**Background**

Makers of mower decks, small loaders and tippers need a double-acting hydraulic cylinder to raise and lower a hinged frame. It swings on a pin at each end, carries load along its axis only, and works outdoors in mud, dust and rain. Owners repair these machines in farm workshops.

**Goals**

- Push at least 30 kN and pull at least 20 kN over the whole stroke, at the machine's 172 bar.
- Extend fully in 1.2 s or less on the machine's 12 l/min pump.
- Reach solid stops of its own at both ends of travel.
- Have a buckling load of at least three times the full push when extended.
- Take new seals with hand tools, without cutting or welding.
- Weigh no more than 6 kg.

**Constraints**

- Pin centres are 434 mm apart closed and 524 mm apart open. The pins are parallel, 3/4 in (19.05 mm) in diameter, and held on both sides by the machine's brackets. They must turn freely and take grease.
- The brackets take ends 50 mm wide at the moving end and 64 mm wide at the fixed end.
- Side plates stand 75 mm apart. Both hoses arrive from one open side, with G3/8 fittings to ISO 1179. Their seats may lie up to 60 mm from the line between the pins.
- Proof pressure is 1.5 times working pressure, with no leak and no permanent set in any part.
- Oil and surroundings range from -20 to +80 °C.
- Cylinders are shipped with no way for dirt to enter the ports.
- Volume is 1,500 a year, made in batches among other sizes. This is a low-priced working product, so cost matters more than appearance.
- The maker is a small machining and welding shop. It has no budget for dies or moulds, and welds with hand-held torches.

---

**Bore and rod from force, speed and buckling**

At 172 bar a 40 mm bore pushes 17.2 × 1,257 mm² = 21.6 kN, which is too little. A 63 mm bore needs 0.28 l for the stroke, or 1.4 s at 12 l/min, which is too slow. A 50 mm bore pushes 17.2 × 1,963 = 33.8 kN and extends in 0.88 s.

The pull limits the rod from above. A 32 mm rod leaves 19.9 kN, just short. A 28 mm rod leaves 17.2 × 1,348 = 23.2 kN. A 25 mm rod would resist buckling, but the shoulder that carries the piston becomes too narrow, as worked out below. So the rod is 28 mm.

**Filling 434 mm between pins with a 90 mm stroke**

The stroke needs much less length than the pins impose. I can put the spare length in the barrel or in the rod. Extending the barrel forward by 150 mm, with the rod still stopping on the base, adds 9.1 g/mm × 150 = 1.4 kg and takes the cylinder past 6 kg, with no saving in rod. It would also need a spacer to limit the stroke. I keep the barrel 192 mm long and leave about 200 mm of rod outside when closed. That length never enters the gland, so it can be painted.

**A welded body with one screwed end**

A tie-rod body would open at both ends, but it adds four rods, their nuts and another static seal, with the rods exposed to mud. I weld the base shut and make only the front removable.

An outside screw cap with a 5 mm wall would be 73 mm across, leaving 1 mm a side between the side plates. The gland therefore screws inside the barrel, flush with its mouth, on M56 × 1.5. Two 5 mm holes take a pin spanner.

The barrel is S355 tube, 63 mm outside. Hoop stress at the bore is 17.2 × (31.5² + 25²)/(31.5² - 25²) = 76 MPa, and 89 MPa at the 51.8 mm undercut by the front port. The thread relief leaves a 3.3 mm wall, where 33.8 kN over 619 mm² gives 55 MPa. A 60 mm tube would leave only 1.8 mm there.

**Keeping seals away from the oil holes**

The front oil hole is centred 32 mm from the mouth, beside a 43 mm neck on the gland. This leaves a 3.5 mm ring of room for oil. The rear hole is at 166.5 mm, just behind the closed piston. Its boss stands at 164 mm; the boss's 15.25 mm core still covers the 7 mm hole.

The piston seal works between 53 and 147.2 mm, clear of both holes. It must pass the front hole once, at assembly, so the bore is undercut there with 20 degree ramps.

**Guiding a long rod**

The rod runs on a 15 mm filled-nylon band in the gland, the piston on a 9.7 mm band. Metal stands 0.2 mm clear on the radius. With 2 mm lands, a piston just long enough for its grooves would be 20 mm, with the bands' outer edges 35 mm apart at full extension. I make it 36 mm with the band at the rear, which spreads them to 51 mm. The piston's front then serves as a stop tube.

**Clamping the piston**

The rod eye is welded on, so the gland and piston must go on from the other end. The C45 rod has a 19 mm nominal seat, an M18 × 1.5 thread and a nylon-insert nut. The thread is smaller than the seat, so the O-ring in the piston passes over it.

At 120 N m the nut clamps with about 120/(0.2 × 0.018) = 33 kN, more than the 23.2 kN pull at working pressure. The insert's drag and the scatter of friction are left out, so it isn't yet shown that the piston stays on its shoulder. Adding the 28.9 kN that the piston itself receives in push gives about 62 kN on 224 mm², or 276 MPa. The piston's GJS-600 iron yields at 370 MPa, normalised C45 at about 305. With a 25 mm rod and the same stem the shoulder would shrink to 108 mm² and carry 574 MPa.

**Ends that swing on pins**

The pins are parallel, so spherical bearings would add cost without a use. Forged ends need dies. Cross tubes need neither: 30 mm outside, bored 19.45 mm for 0.4 mm of clearance, and 50 and 64 mm wide. They are S355, bought as cold-drawn tube. Each has an M6 grease nipple; the base one leans back 30 degrees to clear the weld and cap.

The base eye lies in a 7.5 mm deep saddle, where the surfaces open at 60 degrees for the torch. The rod is bevelled to a 14 mm tip and coped 1.5 mm deep, which locates its eye for a groove weld.

**Making 1,500 without dies**

Everything made here comes from bar or tube.

- **Barrel:** turned and honed. The bosses are welded on before the thread is cut, so weld distortion does not spoil it.
- **Base cap:** turned from S355 bar, then milled for the saddle. Its spigot centres the barrel and backs a 60 degree weld vee through the wall. The seam carries 33.8 kN over 1,074 mm², or 31 MPa.
- **Port bosses:** turned, tapped and milled to sit on the barrel.
- **Rod:** bought ground and chromed, then turned only at its ends. The weld bevel removes chrome from the seam. The bar is not induction hardened, because it is welded.
- **Gland and piston:** turned from GJS-600 ductile iron. Cutting the bore and grooves in one chucking keeps them concentric. Four slots are then milled in the gland's end.
- **Eyes:** sawn, faced and chamfered. They are tapped and reamed after welding.

Seals, bands, nut, nipples, dust caps, plugs and a nylon locking pellet are bought. The pellet is needed because the gland's 60 N m preload, about 5 kN, is far below its working load; pressure unloads its seat.

**From weldment to sealed cylinder**

1. Weld the bosses to the barrel, drill the oil holes, cut the thread and hone. Weld on the cap, then the base eye.
2. Weld the rod eye with preheat. When cold, tap and ream both eyes.
3. Fit the gland's seals, band and pellet, and slide it over the stem.
4. Fit the piston with its rings and tighten the nut.
5. Push the piston in through a sleeve that covers the thread, then screw the gland home.
6. Proof test, close, plug the ports and paint. Fit nipples and dust caps.

**Check against the brief**

- **Push, 30 kN:** to be tested at the closed stop, met elsewhere with 33.8 kN. With no oil under the stem's end at that stop, 30.5 kN remains, less seal friction. If that leaves under 30 kN, the stem's end needs a cross slot for oil, which isn't in the model.
- **Pull, 20 kN:** to be tested at the extended stop, met elsewhere with 23.2 kN. At that stop the piston lies on the gland. With a plain flat end on the gland, only about 10 kN would act until oil crept between the faces. The gland's end is therefore relieved 0.5 mm deep inside a 39 mm circle, and four 6 mm slots let oil through the rim that is left. The rim touches the piston on 155 mm², so oil acts on 1,348 - 155 = 1,193 mm² and pulls with 20.5 kN, less seal friction. That friction may use up the 0.5 kN to spare, so starting under full load is to be tested. If it fails, the rim must be narrower and its material stronger. The rim carries 327 MPa under the 50.7 kN proof push, so the gland is made of the piston's GJS-600 too.
- **Extension time, 1.2 s:** met, 0.88 s.
- **Pin centres and stops:** met, 434 and 524 mm. The stem stops on the cap, the piston on the gland.
- **Buckling, three times push:** met by calculation. Euler's load for a 28 mm bar 524 mm long is about 228 kN. Yielding lowers it, to an estimated 4.8 times the push.
- **Pins and brackets:** met, with 0.4 mm clearance, grease at both ends, and widths of 50 and 64 mm.
- **Room and hoses:** met. The greatest width is 64 mm against 75, and the G3/8 seats are 51 mm from the axis against 60.
- **Mass, 6 kg:** met, about 5.1 kg.
- **Proof, 258 bar:** likely missed at the eyes and the rod's shoulder, otherwise to be tested. The barrel's hoop stress is 134 MPa, well below yield, but the edges of the oil holes raise it about 2.5 times, to some 335 MPa against 355, so that peak must be worked out. The piston's seat on the shoulder sees about (33 + 43.3) kN over 224 mm², or 341 MPa, close to its 370 and above normalised C45's 305. The rod therefore needs quenched and tempered bar, not specified yet. The proof pull, 34.8 kN, slightly exceeds the nut's clamp load, so the piston could lift a little off its shoulder. The torque, and if need be the shoulder's width, must be recalculated before release. The eyes are the weakest spot: the rod eye has an estimated 330 MPa of tension with the grease hole left out, and 480 MPa of compression under the pin. The second figure relies on the cold-drawn tube's strength, which weld heat can reduce. If only the 355 MPa of plain S355 is left there, the eye sets, so before release both eyes need a thicker tube, worked out with the grease hole included. The model still lacks these thicker eyes.
- **Temperature and mud:** to be tested. Polyurethane and nitrile seals suit the range, and a wiper cleans the rod.
- **Resealing:** met. A pin spanner and a nut wrench open it, and a plain sleeve guides the piston back in; the pellet is renewed with the seals.
- **Clean shipping:** met, with threaded plugs.
- **Cost:** not costed, which must be done before release. There are no dies, and the bought parts are catalogue sizes.

design.py (build123d, millimetres) builds the pieces and their assembly, and ends with product, the parts list, where each made piece names the folder of its shop programs. Its other words: bodies: what moves as one, the first standing still; joins: how the copies of a body hold; joints: a tree, each at 0 in the pose drawn; holds_by: the pair that keeps a setting, or hand, or load; flexible: thin and springy; stops: copies that meet at the end of a range; order: each copy with the way it comes from, and how far; show: about six seconds of the product at work; stands: false if it is held, hung or bolted down; mounted: what a wall, door or bench holds; part_of: the larger machine; in_place: wound, tied or threaded where it sits; yearly: how many are made in a year; spec: the ratings, loads, sizes and flows of such a product; turn: leaves its place by turning.

FILE: design.py
"""Double-acting welded hydraulic cylinder with cross-tube eyes: bore 50, rod 28, stroke 90, 172 bar."""
import math

from build123d import *


BORE, ROD_D = 50, 28  # ISO 3320; the rod is bought chromed and ground to f8
STROKE, BAR = 90, 172  # stroke and working pressure
GAP = 0.2  # metal to metal on the radius, where the wear bands carry
EDGE = 0.5  # broken edges
LEAD = math.tan(math.radians(20))  # slope of the lead-ins that seals pass
BEVEL = math.tan(math.radians(30))  # slope of the weld bevels, which leave the torch 60 degrees

# Places along the axis count from the barrel's mouth toward the base, with the cylinder closed.
BARREL_D, BARREL_L, MOUTH_CHAMFER = 63, 192, 0.4
ROOT_D, ROOT_GAP = 51, 2  # the vee at the cap goes through the wall, down to a step that the first pass melts
BEVEL_DEEP = (BARREL_D - ROOT_D) / 2
BEVEL_W = BEVEL_DEEP * BEVEL
SEAL_LEAD = 2.5  # length of the lead-ins of bore and rod, ISO 5597
LEAD_D = BORE + 2 * SEAL_LEAD * LEAD
GLAND_THREAD, PITCH = 56, 1.5  # M56 x 1.5
SEAT_AT, RELIEF_W, RELIEF_D = 15, 3, 56.4  # the gland's seat, and the thread relief before it

PORTS_AT, PORT_TOP = (32, 164), 51
BOSS_D, BOSS_LOW, PORT_WELD = 25, 28.5, 5  # the blank's lower end, and the leg of the fillet round it
PORT_THREAD, PORT_PITCH, PORT_DEEP, PORT_CORE = 16.66, 1.337, 15.5, 15.25  # G3/8 port, ISO 1179: 12.5 of full thread and the tap's lead
OIL_HOLE = 7
UNDERCUT_W = OIL_HOLE + 1  # the bore is relieved at the front hole, so the piston seal goes in clear of its edge

EYE_D, EYE_BORE, EYE_CHAMFER = 30, 19.45, 1  # 0.4 over a 3/4 in pin
ROD_EYE_AT, ROD_EYE_W = -214.5, 50
BASE_EYE_AT, BASE_EYE_W = 219.5, 64
NIPPLE_SEAT, NIPPLE_SPOT = 14.5, 10  # spot face: height over the pin, diameter
NIPPLE_AF, NIPPLE_HEX, DUST_CAP_H = 7, 2.5, 7.5
NIPPLE_THREAD, NIPPLE_PITCH, NIPPLE_DEEP = 6, 1, 4  # short M6 taper thread, which stays clear of the pin
NIPPLE_LEAN = 30  # the base eye's nipple leans back, clear of the weld and the cap

SEAL_W, SEAL_H, LIP, SEAL_GROOVE = 5, 7, 0.6, 8  # the rod's U-cup and its ISO 5597 groove
PISTON_SEAL_ROOT, PISTON_SEAL_GROOVE = 39, 4.2  # ISO 7425-1 groove
PISTON_SEAL_W, PISTON_SEAL_T, PISTON_SEAL_CORD = 4, 2.3, 3.5  # the sliding ring's section, and the O-ring under it
BAND_T, BAND_PLAY, BAND_SPLIT = 1.5, 0.1, 2  # wear bands
ROD_BAND_W, PISTON_BAND_W, LAND = 15, 9.7, 2  # their grooves, and the lands beside them

GLAND_CHAMFER = 0.9
ROD_SEAL_AT = 10
ROD_BAND_AT = ROD_SEAL_AT + SEAL_GROOVE + LAND
GLAND_L = ROD_BAND_AT + ROD_BAND_W + LAND
NECK_AT, NECK_D = 27.5, 43  # the oil runs round the neck
STOP_BORE, STOP_RELIEF = 39, 0.5  # the end is relieved inside this diameter, so the piston stops on a narrow rim
STOP_SLOT, STOP_SLOT_DEEP = 6, 1  # four slots let the oil through the rim
GLAND_BORE, PILOT_D = ROD_D + 2 * GAP, BORE - 0.1
SPANNER_D, SPANNER_CIRCLE, SPANNER_TURN = 5, 45, 18
SPANNER_DEEP = 6
PELLET_D, PELLET_HOLE, PELLET_L, PELLET_AT = 5, 4.85, 4, 6.5  # nylon pellet that locks the gland's thread
WIPER_D, WIPER_PROUD, WIPER_COLLAR, WIPER_ROUND = 34, 4.5, 3, 1
WIPER_AT, WIPER_HEEL_D, WIPER_HEEL_W = 1.5, 36, 5  # ISO 6195 A groove
WIPER_GRIP = 0.3  # the scraping edge is this much tight on the radius
RING_AT, RING_GROOVE, RING_ROOT, BACKUP_W = 19.5, 4.6, 46, 1.4  # gland O-ring's groove
RING_D, RING_CORD = 45, 2.5

PISTON_D, PISTON_L, PISTON_SEAL_AT = BORE - 2 * GAP, 36, 16
PISTON_AT = GLAND_L + STROKE
PISTON_BAND_AT = PISTON_L - LAND - PISTON_BAND_W  # rearmost: the piston's front serves as a stop tube
OIL_HOLES_AT = (PORTS_AT[0], PISTON_AT + PISTON_L + OIL_HOLE / 2)  # the rear one lies just behind the piston
STEM_D, STEM_PLAY, STEM_L, STEM_LEAD = 19, 0.06, 58, 2  # the piston's seat, and its lead-in for the O-ring
STEM_THREAD = 18  # M18 x 1.5: smaller than the seat, so that the O-ring clears it
STEM_RELIEF_D, STEM_CHAMFER = 15.8, 1.2
STEM_THREAD_AT = PISTON_L - 1  # the thread starts under the piston, so the nut can clamp it
STEM_RING_AT, STEM_GROOVE, STEM_GROOVE_D, STEM_CORD = 6, 2.8, 22.1, 2  # stem O-ring
NUT_AF, NUT_HEX, NUT_H = 27, 13, 18.5  # DIN 985
TIP_D, COPE = 14, 1.5  # the rod is bevelled down to this tip for a groove weld, and coped to locate its eye
TIP_L = (ROD_D - TIP_D) / 2 / BEVEL
ROD_L = PISTON_AT - (ROD_EYE_AT + EYE_D / 2 - COPE)  # from the shoulder
ROD_WELD = (22, 13)  # half the weld's spread along and across the eye, at the pin's axis

CAP_ROUND = 14
CAP_AT = PISTON_AT + STEM_L  # the stem stops on this face
SPIGOT_D, SPIGOT_L = BORE - 0.1, BARREL_L - CAP_AT
SADDLE = EYE_D / 4  # this deep, eye and cap stand 60 degrees apart for the torch
CAP_L = BASE_EYE_AT - EYE_D / 2 + SADDLE - CAP_AT
BASE_WELD_L, BASE_WELD_W, BASE_WELD_H = 30.5, (13.5, 29), 20  # half length, half widths at the pin's axis and in the cap, height

PLUG_FLANGE_D, PLUG_FLANGE_H, PLUG_AF, PLUG_H = 19, 1, 15, 4.5
PLUG_DEEP, PLUG_SOCKET, PLUG_WALL = 9, 10, 2

UP = (Align.CENTER, Align.CENTER, Align.MIN)
DOWN = (Align.CENTER, Align.CENTER, Align.MAX)
PELLET_PLACE = Location((PELLET_L - GLAND_THREAD / 2, 0, PELLET_AT), (0, -90, 0))


def ring(z, width, inside, outside):
    """A plain ring from z upward: stock to add, or a groove to subtract."""
    with BuildPart(mode=Mode.PRIVATE) as band:
        with BuildSketch(Plane.XY.offset(z)):
            Circle(outside / 2)
            Circle(inside / 2, mode=Mode.SUBTRACT)
        extrude(amount=width)
    return band.part


def groove(z, width, inside, outside):
    add(ring(z, width, inside, outside), mode=Mode.SUBTRACT)


def rim(part, d, z):
    """The circular edge of diameter d at height z."""
    return part.edges().filter_by(GeomType.CIRCLE).filter_by(lambda e: abs(2 * e.radius - d) + abs(e.arc_center.Z - z) < 0.01)


def make_barrel():
    with BuildPart() as barrel:
        add(ring(0, BARREL_L, BORE, BARREL_D))
        Cylinder(GLAND_THREAD / 2, SEAT_AT, align=UP, mode=Mode.SUBTRACT)
        groove(SEAT_AT - RELIEF_W, RELIEF_W, BORE, RELIEF_D)
        with Locations((0, 0, SEAT_AT)):
            Cone(LEAD_D / 2, BORE / 2, SEAL_LEAD, align=UP, mode=Mode.SUBTRACT)
        with BuildSketch(Plane.XZ), Locations((0, OIL_HOLES_AT[0])):
            flat, ramp = UNDERCUT_W / 2, UNDERCUT_W / 2 + SEAL_LEAD
            Polygon((BORE / 2, -ramp), (LEAD_D / 2, -flat), (LEAD_D / 2, flat), (BORE / 2, ramp), align=None)
        revolve(axis=Axis.Z, mode=Mode.SUBTRACT)
        chamfer(rim(barrel, GLAND_THREAD, 0), MOUTH_CHAMFER)
        chamfer(rim(barrel, BARREL_D, 0), EDGE)
        chamfer(rim(barrel, BARREL_D, BARREL_L), BEVEL_DEEP, BEVEL_W, reference=barrel.faces().sort_by(Axis.Z)[-1])
        with BuildSketch(Plane.XZ), Locations([(0, at) for at in OIL_HOLES_AT]):
            Circle(OIL_HOLE / 2)
        extrude(amount=-BARREL_D, mode=Mode.SUBTRACT)
    return barrel.part


def make_base_cap():
    root = SPIGOT_L + ROOT_GAP
    with BuildPart() as cap:
        with BuildSketch(Plane.XZ):
            Polygon((0, 0), (SPIGOT_D / 2, 0), (SPIGOT_D / 2, SPIGOT_L), (ROOT_D / 2, SPIGOT_L), (ROOT_D / 2, root),
                    (BARREL_D / 2, root + BEVEL_W), (BARREL_D / 2, CAP_L), (0, CAP_L), align=None)
        revolve(axis=Axis.Z)
        chamfer(rim(cap, SPIGOT_D, 0), EDGE)
        fillet(rim(cap, BARREL_D, CAP_L), CAP_ROUND)
        with Locations((0, 0, BASE_EYE_AT - CAP_AT)):
            Cylinder(EYE_D / 2, BASE_EYE_W, rotation=(0, 90, 0), mode=Mode.SUBTRACT)
    return cap.part


def make_port_boss():
    """Its origin lies on the barrel's axis."""
    with BuildPart() as boss:
        with Locations((0, 0, BOSS_LOW)):
            Cylinder(BOSS_D / 2, PORT_TOP - BOSS_LOW, align=UP)
        with Locations((0, 0, PORT_TOP)):
            CounterBoreHole(PORT_CORE / 2, PORT_THREAD / 2, PORT_DEEP)
        chamfer(rim(boss, BOSS_D, PORT_TOP), EDGE)
        Cylinder(BARREL_D / 2, 2 * BOSS_D, rotation=(0, 90, 0), mode=Mode.SUBTRACT)
    return boss.part


def cross_tube(width):
    with BuildPart() as eye:
        add(ring(-width / 2, width, EYE_BORE, EYE_D))
        for end in (-width / 2, width / 2):
            chamfer(rim(eye, EYE_D, end), EYE_CHAMFER)
            chamfer(rim(eye, EYE_BORE, end), EDGE)
        with Locations(Plane.ZX.offset(NIPPLE_SEAT)):
            Cylinder(NIPPLE_SPOT / 2, EYE_D, align=UP, mode=Mode.SUBTRACT)
            Hole(NIPPLE_THREAD / 2, NIPPLE_SEAT)
    return eye.part


def make_base_eye():
    return cross_tube(BASE_EYE_W)


def make_rod_eye():
    return cross_tube(ROD_EYE_W)


def make_rod():
    """Its origin is the shoulder that the piston bears on."""
    seat, seat_end = (STEM_D - STEM_PLAY) / 2, STEM_THREAD_AT - RELIEF_W
    with BuildPart() as rod:
        with BuildSketch(Plane.XZ):
            Polygon((0, -ROD_L), (TIP_D / 2, -ROD_L), (ROD_D / 2, TIP_L - ROD_L), (ROD_D / 2, -SEAL_LEAD), (ROD_D / 2 - SEAL_LEAD * LEAD, 0),
                    (seat, 0), (seat, seat_end - STEM_LEAD), (seat - STEM_LEAD * LEAD, seat_end), (0, seat_end), align=None)
        revolve(axis=Axis.Z)
        Cylinder(STEM_RELIEF_D / 2, STEM_THREAD_AT, align=UP)
        with Locations((0, 0, STEM_L)):
            Cylinder(STEM_THREAD / 2, STEM_L - STEM_THREAD_AT, align=DOWN)
        chamfer(rim(rod, STEM_THREAD, STEM_L), STEM_CHAMFER)
        with Locations((0, 0, ROD_EYE_AT - PISTON_AT)):
            Cylinder(EYE_D / 2, ROD_EYE_W, rotation=(0, 90, 0), mode=Mode.SUBTRACT)
    return rod.part


def make_port_weld():
    """The fillet round a boss, with the boss's origin."""
    with BuildPart() as tee:
        Cylinder(BARREL_D / 2, 2 * BOSS_D, rotation=(0, 90, 0))
        Cylinder(BOSS_D / 2, PORT_TOP, align=UP)
    with BuildPart() as weld:
        add(tee.part)
        chamfer(weld.edges().filter_by(GeomType.BSPLINE), PORT_WELD)
        add(tee.part, mode=Mode.SUBTRACT)
    return weld.part


def make_cap_weld():
    """It fills the vee flush; its origin is the barrel's end."""
    with BuildPart() as weld:
        with BuildSketch(Plane.XZ):
            Polygon((ROOT_D / 2, 0), (BARREL_D / 2, -BEVEL_W), (BARREL_D / 2, ROOT_GAP + BEVEL_W), (ROOT_D / 2, ROOT_GAP), align=None)
        revolve(axis=Axis.Z)
    return weld.part


def make_base_weld():
    """Fillets along both sides, which run out round the ends; its origin is the pin's axis."""
    cap = Pos(0, 0, CAP_AT - BASE_EYE_AT) * make_base_cap()
    with BuildPart() as weld:
        for z, width in zip((0, -BASE_WELD_H), BASE_WELD_W):
            with BuildSketch(Plane.XY.offset(z)):
                Ellipse(BASE_WELD_L, width)
        loft()
        Cylinder(EYE_D / 2, BASE_EYE_W, rotation=(0, 90, 0), mode=Mode.SUBTRACT)
        add(cap, mode=Mode.SUBTRACT)
    return weld.part


def make_rod_weld():
    """It fills the bevel and blends into the eye; its origin is the pin's axis."""
    tip = EYE_D / 2 - COPE
    with BuildPart() as weld:
        with BuildSketch():
            Ellipse(*ROD_WELD)
        with BuildSketch(Plane.XY.offset(tip + TIP_L)):
            Circle(ROD_D / 2)
        loft()
        Cylinder(EYE_D / 2, ROD_EYE_W, rotation=(0, 90, 0), mode=Mode.SUBTRACT)
        with Locations((0, 0, tip)):
            Cone(TIP_D / 2, ROD_D / 2, TIP_L, align=UP, mode=Mode.SUBTRACT)
    return weld.part


def make_gland():
    with BuildPart() as gland:
        for d, length in ((GLAND_THREAD, SEAT_AT), (PILOT_D, NECK_AT), (NECK_D, GLAND_L)):
            Cylinder(d / 2, length, align=UP)
        Hole(GLAND_BORE / 2)
        chamfer(rim(gland, GLAND_THREAD, 0) + rim(gland, GLAND_THREAD, SEAT_AT), GLAND_CHAMFER)
        groove(GLAND_L - STOP_RELIEF, STOP_RELIEF, ROD_D, STOP_BORE)
        chamfer(rim(gland, PILOT_D, NECK_AT) + rim(gland, NECK_D, GLAND_L) + rim(gland, GLAND_BORE, GLAND_L - STOP_RELIEF), EDGE)
        with BuildSketch(Plane.XY.offset(GLAND_L)), PolarLocations(NECK_D / 2, 4):
            Rectangle(BORE - NECK_D, STOP_SLOT)
        extrude(amount=-STOP_SLOT_DEEP, mode=Mode.SUBTRACT)
        groove(RING_AT, RING_GROOVE, RING_ROOT, BORE)
        groove(0, WIPER_AT, ROD_D, WIPER_D)
        groove(WIPER_AT, WIPER_HEEL_W, ROD_D, WIPER_HEEL_D)
        groove(ROD_SEAL_AT, SEAL_GROOVE, ROD_D, ROD_D + 2 * SEAL_W)
        groove(ROD_BAND_AT, ROD_BAND_W, ROD_D, ROD_D + 2 * BAND_T)
        with PolarLocations(SPANNER_CIRCLE / 2, 2, 90 - SPANNER_TURN):
            Cylinder(SPANNER_D / 2, SPANNER_DEEP, align=UP, mode=Mode.SUBTRACT)
        with Locations(PELLET_PLACE):
            Cylinder(PELLET_HOLE / 2, PELLET_L, align=UP, mode=Mode.SUBTRACT)
    return gland.part


def make_lock_pellet():
    """As it sits in the gland: the barrel's thread cuts into its end."""
    with BuildPart() as pellet:
        with Locations(PELLET_PLACE):
            Cylinder(PELLET_D / 2, PELLET_L, align=UP)
        Cylinder(GLAND_THREAD / 2, SEAT_AT, align=UP, mode=Mode.INTERSECT)
    return pellet.part


def make_piston():
    with BuildPart() as piston:
        add(ring(0, PISTON_L, STEM_D, PISTON_D))
        chamfer(piston.edges().filter_by(GeomType.CIRCLE), EDGE)
        groove(PISTON_SEAL_AT, PISTON_SEAL_GROOVE, PISTON_SEAL_ROOT, BORE)
        groove(PISTON_BAND_AT, PISTON_BAND_W, BORE - 2 * BAND_T, BORE)
        groove(STEM_RING_AT, STEM_GROOVE, STEM_THREAD, STEM_GROOVE_D)
    return piston.part


def make_rod_seal():
    """As it sits on the rod, heel on z = 0."""
    # Both lips are squeezed when fitted; only the outer one is drawn free
    half = [(0.43, 0), (0.48, 0.06), (0.45, 0.4), (0.5, 0.82), (0.38, 1), (0.2, 1), (0.04, 0.6)]  # shares of width and height
    middle = (ROD_D + SEAL_W) / 2
    with BuildPart() as cup:
        with BuildSketch(Plane.XZ):
            outer = [(middle + u * SEAL_W + (LIP if v > 0.8 else 0), v * SEAL_H) for u, v in half]
            inner = [(middle - u * SEAL_W, v * SEAL_H) for u, v in reversed(half)]
            Polygon(outer + inner, align=None)
        revolve(axis=Axis.Z)
    return cup.part


def make_piston_seal():
    """A sliding ring on the O-ring that presses it out, about their middle plane."""
    # Both are drawn as one, with the sealing bead free
    inner, half = BORE / 2 - PISTON_SEAL_T, PISTON_SEAL_W / 2
    with BuildPart() as seal:
        with BuildSketch(Plane.XZ):
            Polygon((inner, -half), (BORE / 2, -half), (BORE / 2 + LIP, -EDGE), (BORE / 2 + LIP, EDGE), (BORE / 2, half), (inner, half), align=None)
            with Locations((PISTON_SEAL_ROOT / 2 + PISTON_SEAL_CORD / 2, 0)):
                Circle(PISTON_SEAL_CORD / 2)
        revolve(axis=Axis.Z)
    return seal.part


def make_wear_band(inside, outside, width):
    with BuildPart() as band:
        add(ring(BAND_PLAY, width - 2 * BAND_PLAY, inside, outside))
        Box(BAND_SPLIT, BORE, width, align=(Align.CENTER, Align.MIN, Align.MIN), mode=Mode.SUBTRACT)
    return band.part


def make_wiper():
    """Only its scraping edge touches the rod."""
    edge, clear, back = ROD_D / 2 - WIPER_GRIP, ROD_D / 2 + EDGE, WIPER_AT + WIPER_HEEL_W
    with BuildPart() as wiper:
        with BuildSketch(Plane.XZ):
            Polygon((edge, -WIPER_PROUD), (clear, -WIPER_PROUD), (WIPER_D / 2, -WIPER_COLLAR), (WIPER_D / 2, WIPER_AT), (WIPER_HEEL_D / 2, WIPER_AT),
                    (WIPER_HEEL_D / 2, back), (clear, back), (clear, -WIPER_COLLAR), align=None)
        revolve(axis=Axis.Z)
        fillet(rim(wiper, WIPER_D, -WIPER_COLLAR), WIPER_ROUND)
    return wiper.part


def make_o_ring(inside, cord):
    with BuildPart() as o_ring:
        Torus((inside + cord) / 2, cord / 2)
    return o_ring.part


def make_backup_ring():
    return ring(0, BACKUP_W, RING_ROOT, BORE)


def make_piston_nut():
    with BuildPart() as nut:
        with BuildSketch():
            RegularPolygon(NUT_AF / 2, 6, major_radius=False)
        extrude(amount=NUT_HEX)
        Cylinder(NUT_AF / 2 - EDGE, NUT_H, align=UP)
        fillet(nut.edges().group_by(Axis.Z)[-1], 2)
        Hole(STEM_THREAD / 2)
    return nut.part


def make_grease_nipple():
    with BuildPart() as nipple:  # its passage above the thread, ball and spring are left undrawn
        Cylinder(NIPPLE_THREAD / 2, NIPPLE_DEEP, align=DOWN)
        with BuildSketch():
            RegularPolygon(NIPPLE_AF / 2, 6, major_radius=False, rotation=30)
        extrude(amount=NIPPLE_HEX)
        with BuildSketch(Plane.XZ), Locations((0, NIPPLE_HEX)):  # DIN 71412 head
            Polygon((0, 0), (3, 0), (2.45, 1.2), (2.45, 2.4), (3.25, 3.4), (3.25, 4.5), (1.6, 7), (0, 7), align=None)
        revolve(axis=Axis.Z)
        Cylinder(1.25, NIPPLE_DEEP, align=DOWN, mode=Mode.SUBTRACT)
    return nipple.part


def make_nipple_cap():
    nipple = make_grease_nipple()
    with BuildPart() as cap:
        with BuildSketch(Plane.XZ), Locations((0, NIPPLE_HEX)):
            Polygon((0, 0), (4.2, 0), (3.8, 5), (1.8, DUST_CAP_H), (0, DUST_CAP_H), align=None)
        revolve(axis=Axis.Z)
        with Locations((0, 0, NIPPLE_HEX + DUST_CAP_H)):
            Box(2.5, 1.2, 1.5, align=UP)  # pull tab
        add(nipple, mode=Mode.SUBTRACT)
    return cap.part


def make_shipping_plug():
    with BuildPart() as plug:
        Cylinder(PORT_THREAD / 2, PLUG_DEEP, align=DOWN)
        Cylinder(PLUG_FLANGE_D / 2, PLUG_FLANGE_H, align=UP)
        with BuildSketch():
            RegularPolygon(PLUG_AF / 2, 6, major_radius=False)
            fillet(vertices(), PLUG_WALL)
        extrude(amount=PLUG_H)
        with Locations((0, 0, PLUG_H)):
            Hole(PLUG_SOCKET / 2, PLUG_H + PLUG_DEEP - PLUG_WALL)
            Box(PLUG_WALL, PLUG_FLANGE_D, PLUG_WALL, align=DOWN, mode=Mode.SUBTRACT)  # screwdriver slot
    return plug.part


AXIS_Z = BARREL_D / 2


def upright(x, height=0):
    return Pos(x, 0, AXIS_Z + height)


def on_axis(x):
    """Lays a piece's z along the cylinder's axis, with its y upward."""
    return upright(x) * Location(Plane.YZ)


if __name__ == "__main__":
    boss, port_weld, plug = make_port_boss(), make_port_weld(), make_shipping_plug()
    nipple, dust_cap = make_grease_nipple(), make_nipple_cap()
    rod_pin, base_pin = upright(ROD_EYE_AT), upright(BASE_EYE_AT) * Rot(0, NIPPLE_LEAN, 0)
    assembly = Compound(children=[
        on_axis(0) * make_barrel(),  # Barrel-1
        on_axis(CAP_AT) * make_base_cap(),  # Base cap-1
        on_axis(BARREL_L) * make_cap_weld(),  # Cap weld-1
        base_pin * Rot(90, 0, 0) * make_base_eye(),  # Base eye-1
        on_axis(BASE_EYE_AT) * make_base_weld(),  # Base weld-1
        *[upright(x) * boss for x in PORTS_AT],  # Port boss
        *[upright(x) * port_weld for x in PORTS_AT],  # Port weld
        *[upright(x, PORT_TOP) * plug for x in PORTS_AT],  # Shipping plug
        on_axis(0) * make_gland(),  # Gland-1
        on_axis(0) * make_lock_pellet(),  # Lock pellet-1
        on_axis(0) * make_wiper(),  # Wiper-1
        on_axis(ROD_SEAL_AT) * make_rod_seal(),  # Rod seal-1
        on_axis(ROD_BAND_AT) * make_wear_band(ROD_D + BAND_PLAY, ROD_D + 2 * BAND_T, ROD_BAND_W),  # Rod wear band-1
        on_axis(RING_AT) * make_backup_ring(),  # Backup ring-1
        on_axis(RING_AT + (BACKUP_W + RING_GROOVE) / 2) * make_o_ring(RING_D, RING_CORD),  # Gland O-ring-1
        on_axis(PISTON_AT) * make_rod(),  # Rod-1
        rod_pin * Rot(90, 0, 0) * make_rod_eye(),  # Rod eye-1
        on_axis(ROD_EYE_AT) * make_rod_weld(),  # Rod weld-1
        *[pin * Pos(0, 0, NIPPLE_SEAT) * nipple for pin in (rod_pin, base_pin)],  # Grease nipple
        *[pin * Pos(0, 0, NIPPLE_SEAT) * dust_cap for pin in (rod_pin, base_pin)],  # Nipple cap
        on_axis(PISTON_AT) * make_piston(),  # Piston-1
        on_axis(PISTON_AT + PISTON_SEAL_AT + PISTON_SEAL_GROOVE / 2) * make_piston_seal(),  # Piston seal-1
        on_axis(PISTON_AT + PISTON_BAND_AT) * make_wear_band(BORE - 2 * BAND_T, BORE - BAND_PLAY, PISTON_BAND_W),  # Piston wear band-1
        on_axis(PISTON_AT + STEM_RING_AT + STEM_GROOVE / 2) * make_o_ring(STEM_D, STEM_CORD),  # Stem O-ring-1
        on_axis(PISTON_AT + PISTON_L) * make_piston_nut(),  # Piston nut-1
    ])


def thread(male, d, pitch, start, end):
    return [{"male": male, "d": d, "pitch": pitch, "from": [0, 0, start], "to": [0, 0, end]}]


GREY, STEEL = "#b4b8b6 paint", "structural steel S355"
PUSH = round(BAR / 10 * math.pi / 4 * BORE**2, -2)
PULL = round(BAR / 10 * math.pi / 4 * (BORE**2 - ROD_D**2), -2)
FRONT, REAR, ABOVE = [-1, 0, 0], [1, 0, 0], [0, 0, 1]
LEANING = [math.sin(math.radians(NIPPLE_LEAN)), 0, math.cos(math.radians(NIPPLE_LEAN))]
WELD_METAL = {"bought": "MAG welding wire G3Si1, 1.0 mm, ISO 14341-A", "material": STEEL, "finish": GREY}
WELDS = [("Port weld-1", "Port boss-1", "Barrel-1"), ("Port weld-2", "Port boss-2", "Barrel-1"),  # 5 mm fillet all round, oil-tight
         ("Cap weld-1", "Base cap-1", "Barrel-1"),  # vee through the whole wall, backed by the spigot, oil-tight
         ("Base weld-1", "Base eye-1", "Base cap-1"),  # 6 mm fillet along both sides, closed round the ends
         ("Rod weld-1", "Rod eye-1", "Rod-1")]  # groove weld all round, preheated; the bevel takes the chrome off the seam
CHAMBERS_AT = (PISTON_AT - 10, CAP_AT - 5)  # a place in the oil on each side of the piston

product = {
    "name": "Double-acting welded hydraulic cylinder",
    "yearly": 1500,
    "pieces": {  # the paint is listed with each piece, but sprayed on the closed, plugged cylinder
        "Barrel": {"folder": "barrel", "material": STEEL, "finish": GREY, "inside": "steel", "threads": thread(False, GLAND_THREAD, PITCH, 0, SEAT_AT - RELIEF_W)},
        "Base cap": {"folder": "base_cap", "material": STEEL, "finish": GREY},
        "Base eye": {"folder": "base_eye", "material": STEEL, "finish": GREY, "inside": "steel"},  # as cold-drawn tube, E355+C
        "Port boss": {"folder": "port_boss", "material": STEEL, "finish": GREY, "threads": thread(False, PORT_THREAD, PORT_PITCH, PORT_TOP - PORT_DEEP, PORT_TOP)},
        "Rod": {"folder": "rod", "material": "steel C45", "finish": GREY,  # from hard-chromed bar; the length that enters the gland stays bare chrome
                "threads": thread(True, STEM_THREAD, PITCH, STEM_THREAD_AT, STEM_L)},
        "Rod eye": {"folder": "rod_eye", "material": STEEL, "finish": GREY, "inside": "steel"},  # as cold-drawn tube, E355+C
        "Gland": {"folder": "gland", "material": "ductile iron GJS-600", "finish": GREY, "threads": thread(True, GLAND_THREAD, PITCH, 0, SEAT_AT)},  # only its face is painted
        "Piston": {"folder": "piston", "material": "ductile iron GJS-600", "finish": "steel"},
        "Port weld": WELD_METAL, "Cap weld": WELD_METAL, "Base weld": WELD_METAL, "Rod weld": WELD_METAL,
        "Lock pellet": {"bought": "nylon thread-locking pellet 5 x 4", "material": "PA6", "finish": "ivory plastic", "grams": 0.1},
        "Wiper": {"bought": "snap-in rod wiper 28 x 36 x 11, polyurethane", "material": "rubber PU", "finish": GREY, "grams": 4},  # painted over with the rest
        "Rod seal": {"bought": "hydraulic rod seal 28 x 38 x 7, polyurethane u-cup, 400 bar", "material": "rubber PU", "finish": "blue", "grams": 3.5},
        "Piston seal": {"bought": "double-acting piston seal 50 x 39 x 4.2, polyurethane with nitrile energiser, 250 bar", "material": "rubber PU", "finish": "blue", "grams": 3.3},
        "Rod wear band": {"bought": "split wear band 28 x 31 x 15, filled nylon", "material": "PA6-GF30", "finish": "black plastic", "grams": 2.7, "flexible": True},
        "Piston wear band": {"bought": "split wear band 47 x 50 x 9.7, filled nylon", "material": "PA6-GF30", "finish": "black plastic", "grams": 2.9, "flexible": True},
        "Gland O-ring": {"bought": f"ORING {RING_D}x{RING_CORD}", "material": "rubber NBR"},
        "Backup ring": {"bought": "backup ring 46 x 50 x 1.4, polyurethane", "material": "rubber PU", "finish": "ivory plastic", "grams": 0.5},
        "Stem O-ring": {"bought": f"ORING {STEM_D}x{STEM_CORD}", "material": "rubber NBR"},
        "Piston nut": {"bought": "nylon-insert lock nut DIN 985 M18x1.5, class 10", "material": "steel", "finish": "zinc steel", "grams": 45,
                       "threads": thread(False, STEM_THREAD, PITCH, 0, NUT_HEX)},  # tightened to 120 N m
        "Grease nipple": {"bought": "grease nipple M6, straight, cone head 6.5, thread 4 long", "material": "zinc steel", "finish": "zinc steel", "grams": 3,
                          "threads": thread(True, NIPPLE_THREAD, NIPPLE_PITCH, -NIPPLE_DEEP, 0)},
        "Nipple cap": {"bought": "grease nipple dust cap", "material": "rubber NBR", "finish": "black rubber", "grams": 0.3},
        "Shipping plug": {"bought": "threaded shipping plug G3/8, polyethylene", "material": "HDPE", "finish": "#e6cf2e plastic", "grams": 2,
                          "threads": thread(True, PORT_THREAD, PORT_PITCH, -PLUG_DEEP, 0)},
    },
    "bodies": {
        "barrel": ["Barrel-1"],
        "rod": ["Rod-1", "Rod eye-1", "Rod weld-1", "Grease nipple-1", "Nipple cap-1", "Piston-1", "Piston seal-1", "Piston wear band-1", "Stem O-ring-1", "Piston nut-1"],
    },
    "joins": [
        *[[*pair, "weld"] for bead, a, b in WELDS for pair in ((a, b), (bead, a), (bead, b))],
        ["Lock pellet-1", "Gland-1", "press"],
        ["Nipple cap-1", "Grease nipple-1", "snap"], ["Nipple cap-2", "Grease nipple-2", "snap"],
    ],
    "joints": [{"name": "stroke", "type": "turn-slide", "on": "barrel", "moves": "rod", "at": [0, 0, AXIS_Z], "axis": FRONT,
                "range": {"slide": [0, STROKE], "turn": [-180, 180]}, "holds_by": "load"}],  # the oil holds it; unpinned, the rod swivels all round
    "stops": [{"joint": "stroke.slide", "at": 0, "between": ["Rod-1", "Base cap-1"]}, {"joint": "stroke.slide", "at": STROKE, "between": ["Piston-1", "Gland-1"]}],
    "order": [
        {"put": ["Barrel-1"]},
        {"put": ["Port boss-1", "Port boss-2"], "from": ABOVE, "travel": 20},
        {"put": ["Port weld-1", "Port weld-2"], "in_place": "poured"},  # weld metal goes in molten; then the barrel is drilled, threaded and honed
        {"put": ["Base cap-1"], "from": REAR, "travel": 30},
        {"put": ["Cap weld-1"], "in_place": "poured"},
        {"put": ["Base eye-1"], "from": REAR, "travel": 20},
        {"put": ["Base weld-1"], "in_place": "poured"},  # each eye is tapped and reamed when its weld is cold
        {"group": "gland", "steps": [  # inner rings are folded in, outer ones stretched on, not pushed straight
            {"put": ["Gland-1"]},
            {"put": ["Lock pellet-1"], "from": [0, -1, 0], "travel": 10},
            {"put": ["Rod seal-1"], "from": FRONT, "travel": 25},
            {"put": ["Wiper-1"], "from": FRONT, "travel": 15},
            {"put": ["Rod wear band-1"], "from": REAR, "travel": 25},
            {"put": ["Backup ring-1"], "from": REAR, "travel": 25},
            {"put": ["Gland O-ring-1"], "from": REAR, "travel": 25}]},
        {"group": "piston", "steps": [  # its rings go on in the same way
            {"put": ["Piston-1"]},
            {"put": ["Stem O-ring-1"], "from": FRONT, "travel": 15},
            {"put": ["Piston seal-1"], "from": FRONT, "travel": 25},
            {"put": ["Piston wear band-1"], "from": REAR, "travel": 20}]},
        {"group": "rod", "steps": [
            {"put": ["Rod-1"]},
            {"put": ["Rod eye-1"], "from": FRONT, "travel": 20},
            {"put": ["Rod weld-1"], "in_place": "poured"},
            {"put": ["@gland"], "from": REAR, "travel": 200},
            {"put": ["@piston"], "from": REAR, "travel": 70},
            {"put": ["Piston nut-1"], "from": REAR, "travel": 35}]},
        {"put": ["@rod"], "from": FRONT, "travel": 200},  # the piston goes in through a sleeve, then the gland is screwed home to 60 N m
        {"put": ["Shipping plug-1", "Shipping plug-2", "Grease nipple-1"], "from": ABOVE, "travel": 20},  # after the proof test at 1.5 times working pressure
        {"put": ["Nipple cap-1"], "from": ABOVE, "travel": 15},
        {"put": ["Grease nipple-2"], "from": LEANING, "travel": 20},
        {"put": ["Nipple cap-2"], "from": LEANING, "travel": 15},
    ],
    "show": [{"move": {"stroke.slide": STROKE}, "seconds": 3.5}, {"move": {"stroke.slide": 0}, "seconds": 2.5}],
    "stands": False, "mounted": ["Base eye-1"], "part_of": "hydraulic lift linkage",  # both eyes swing on the machine's pins
    "spec": {
        "size": [BASE_EYE_AT - ROD_EYE_AT + EYE_D, BASE_EYE_W, AXIS_Z + PORT_TOP + PLUG_H], "grams": 5100,
        "mates": [["Port boss-1", "G3/8 port"], ["Port boss-2", "G3/8 port"], ["Rod eye-1", "3/4 in pin bore"], ["Base eye-1", "3/4 in pin bore"]],
        "work": [{"drive": "stroke.slide", "by": "fluid", "out": "stroke.slide", "travel": STROKE, "newtons": PUSH, "rated": PUSH}],
        "loads": [{"in": "Barrel-1", "bar": BAR}, {"on": "Rod eye-1", "newtons": PUSH, "way": REAR}, {"on": "Rod eye-1", "newtons": PULL, "way": FRONT}],
        "flows": [{"of": "mineral oil", "bar": BAR, "in": [port, 0, AXIS_Z + PORT_TOP - PORT_DEEP], "out": [chamber, 0, AXIS_Z - 20], "bore": 6}
                  for port, chamber in zip(OIL_HOLES_AT, CHAMBERS_AT)],
    },
}
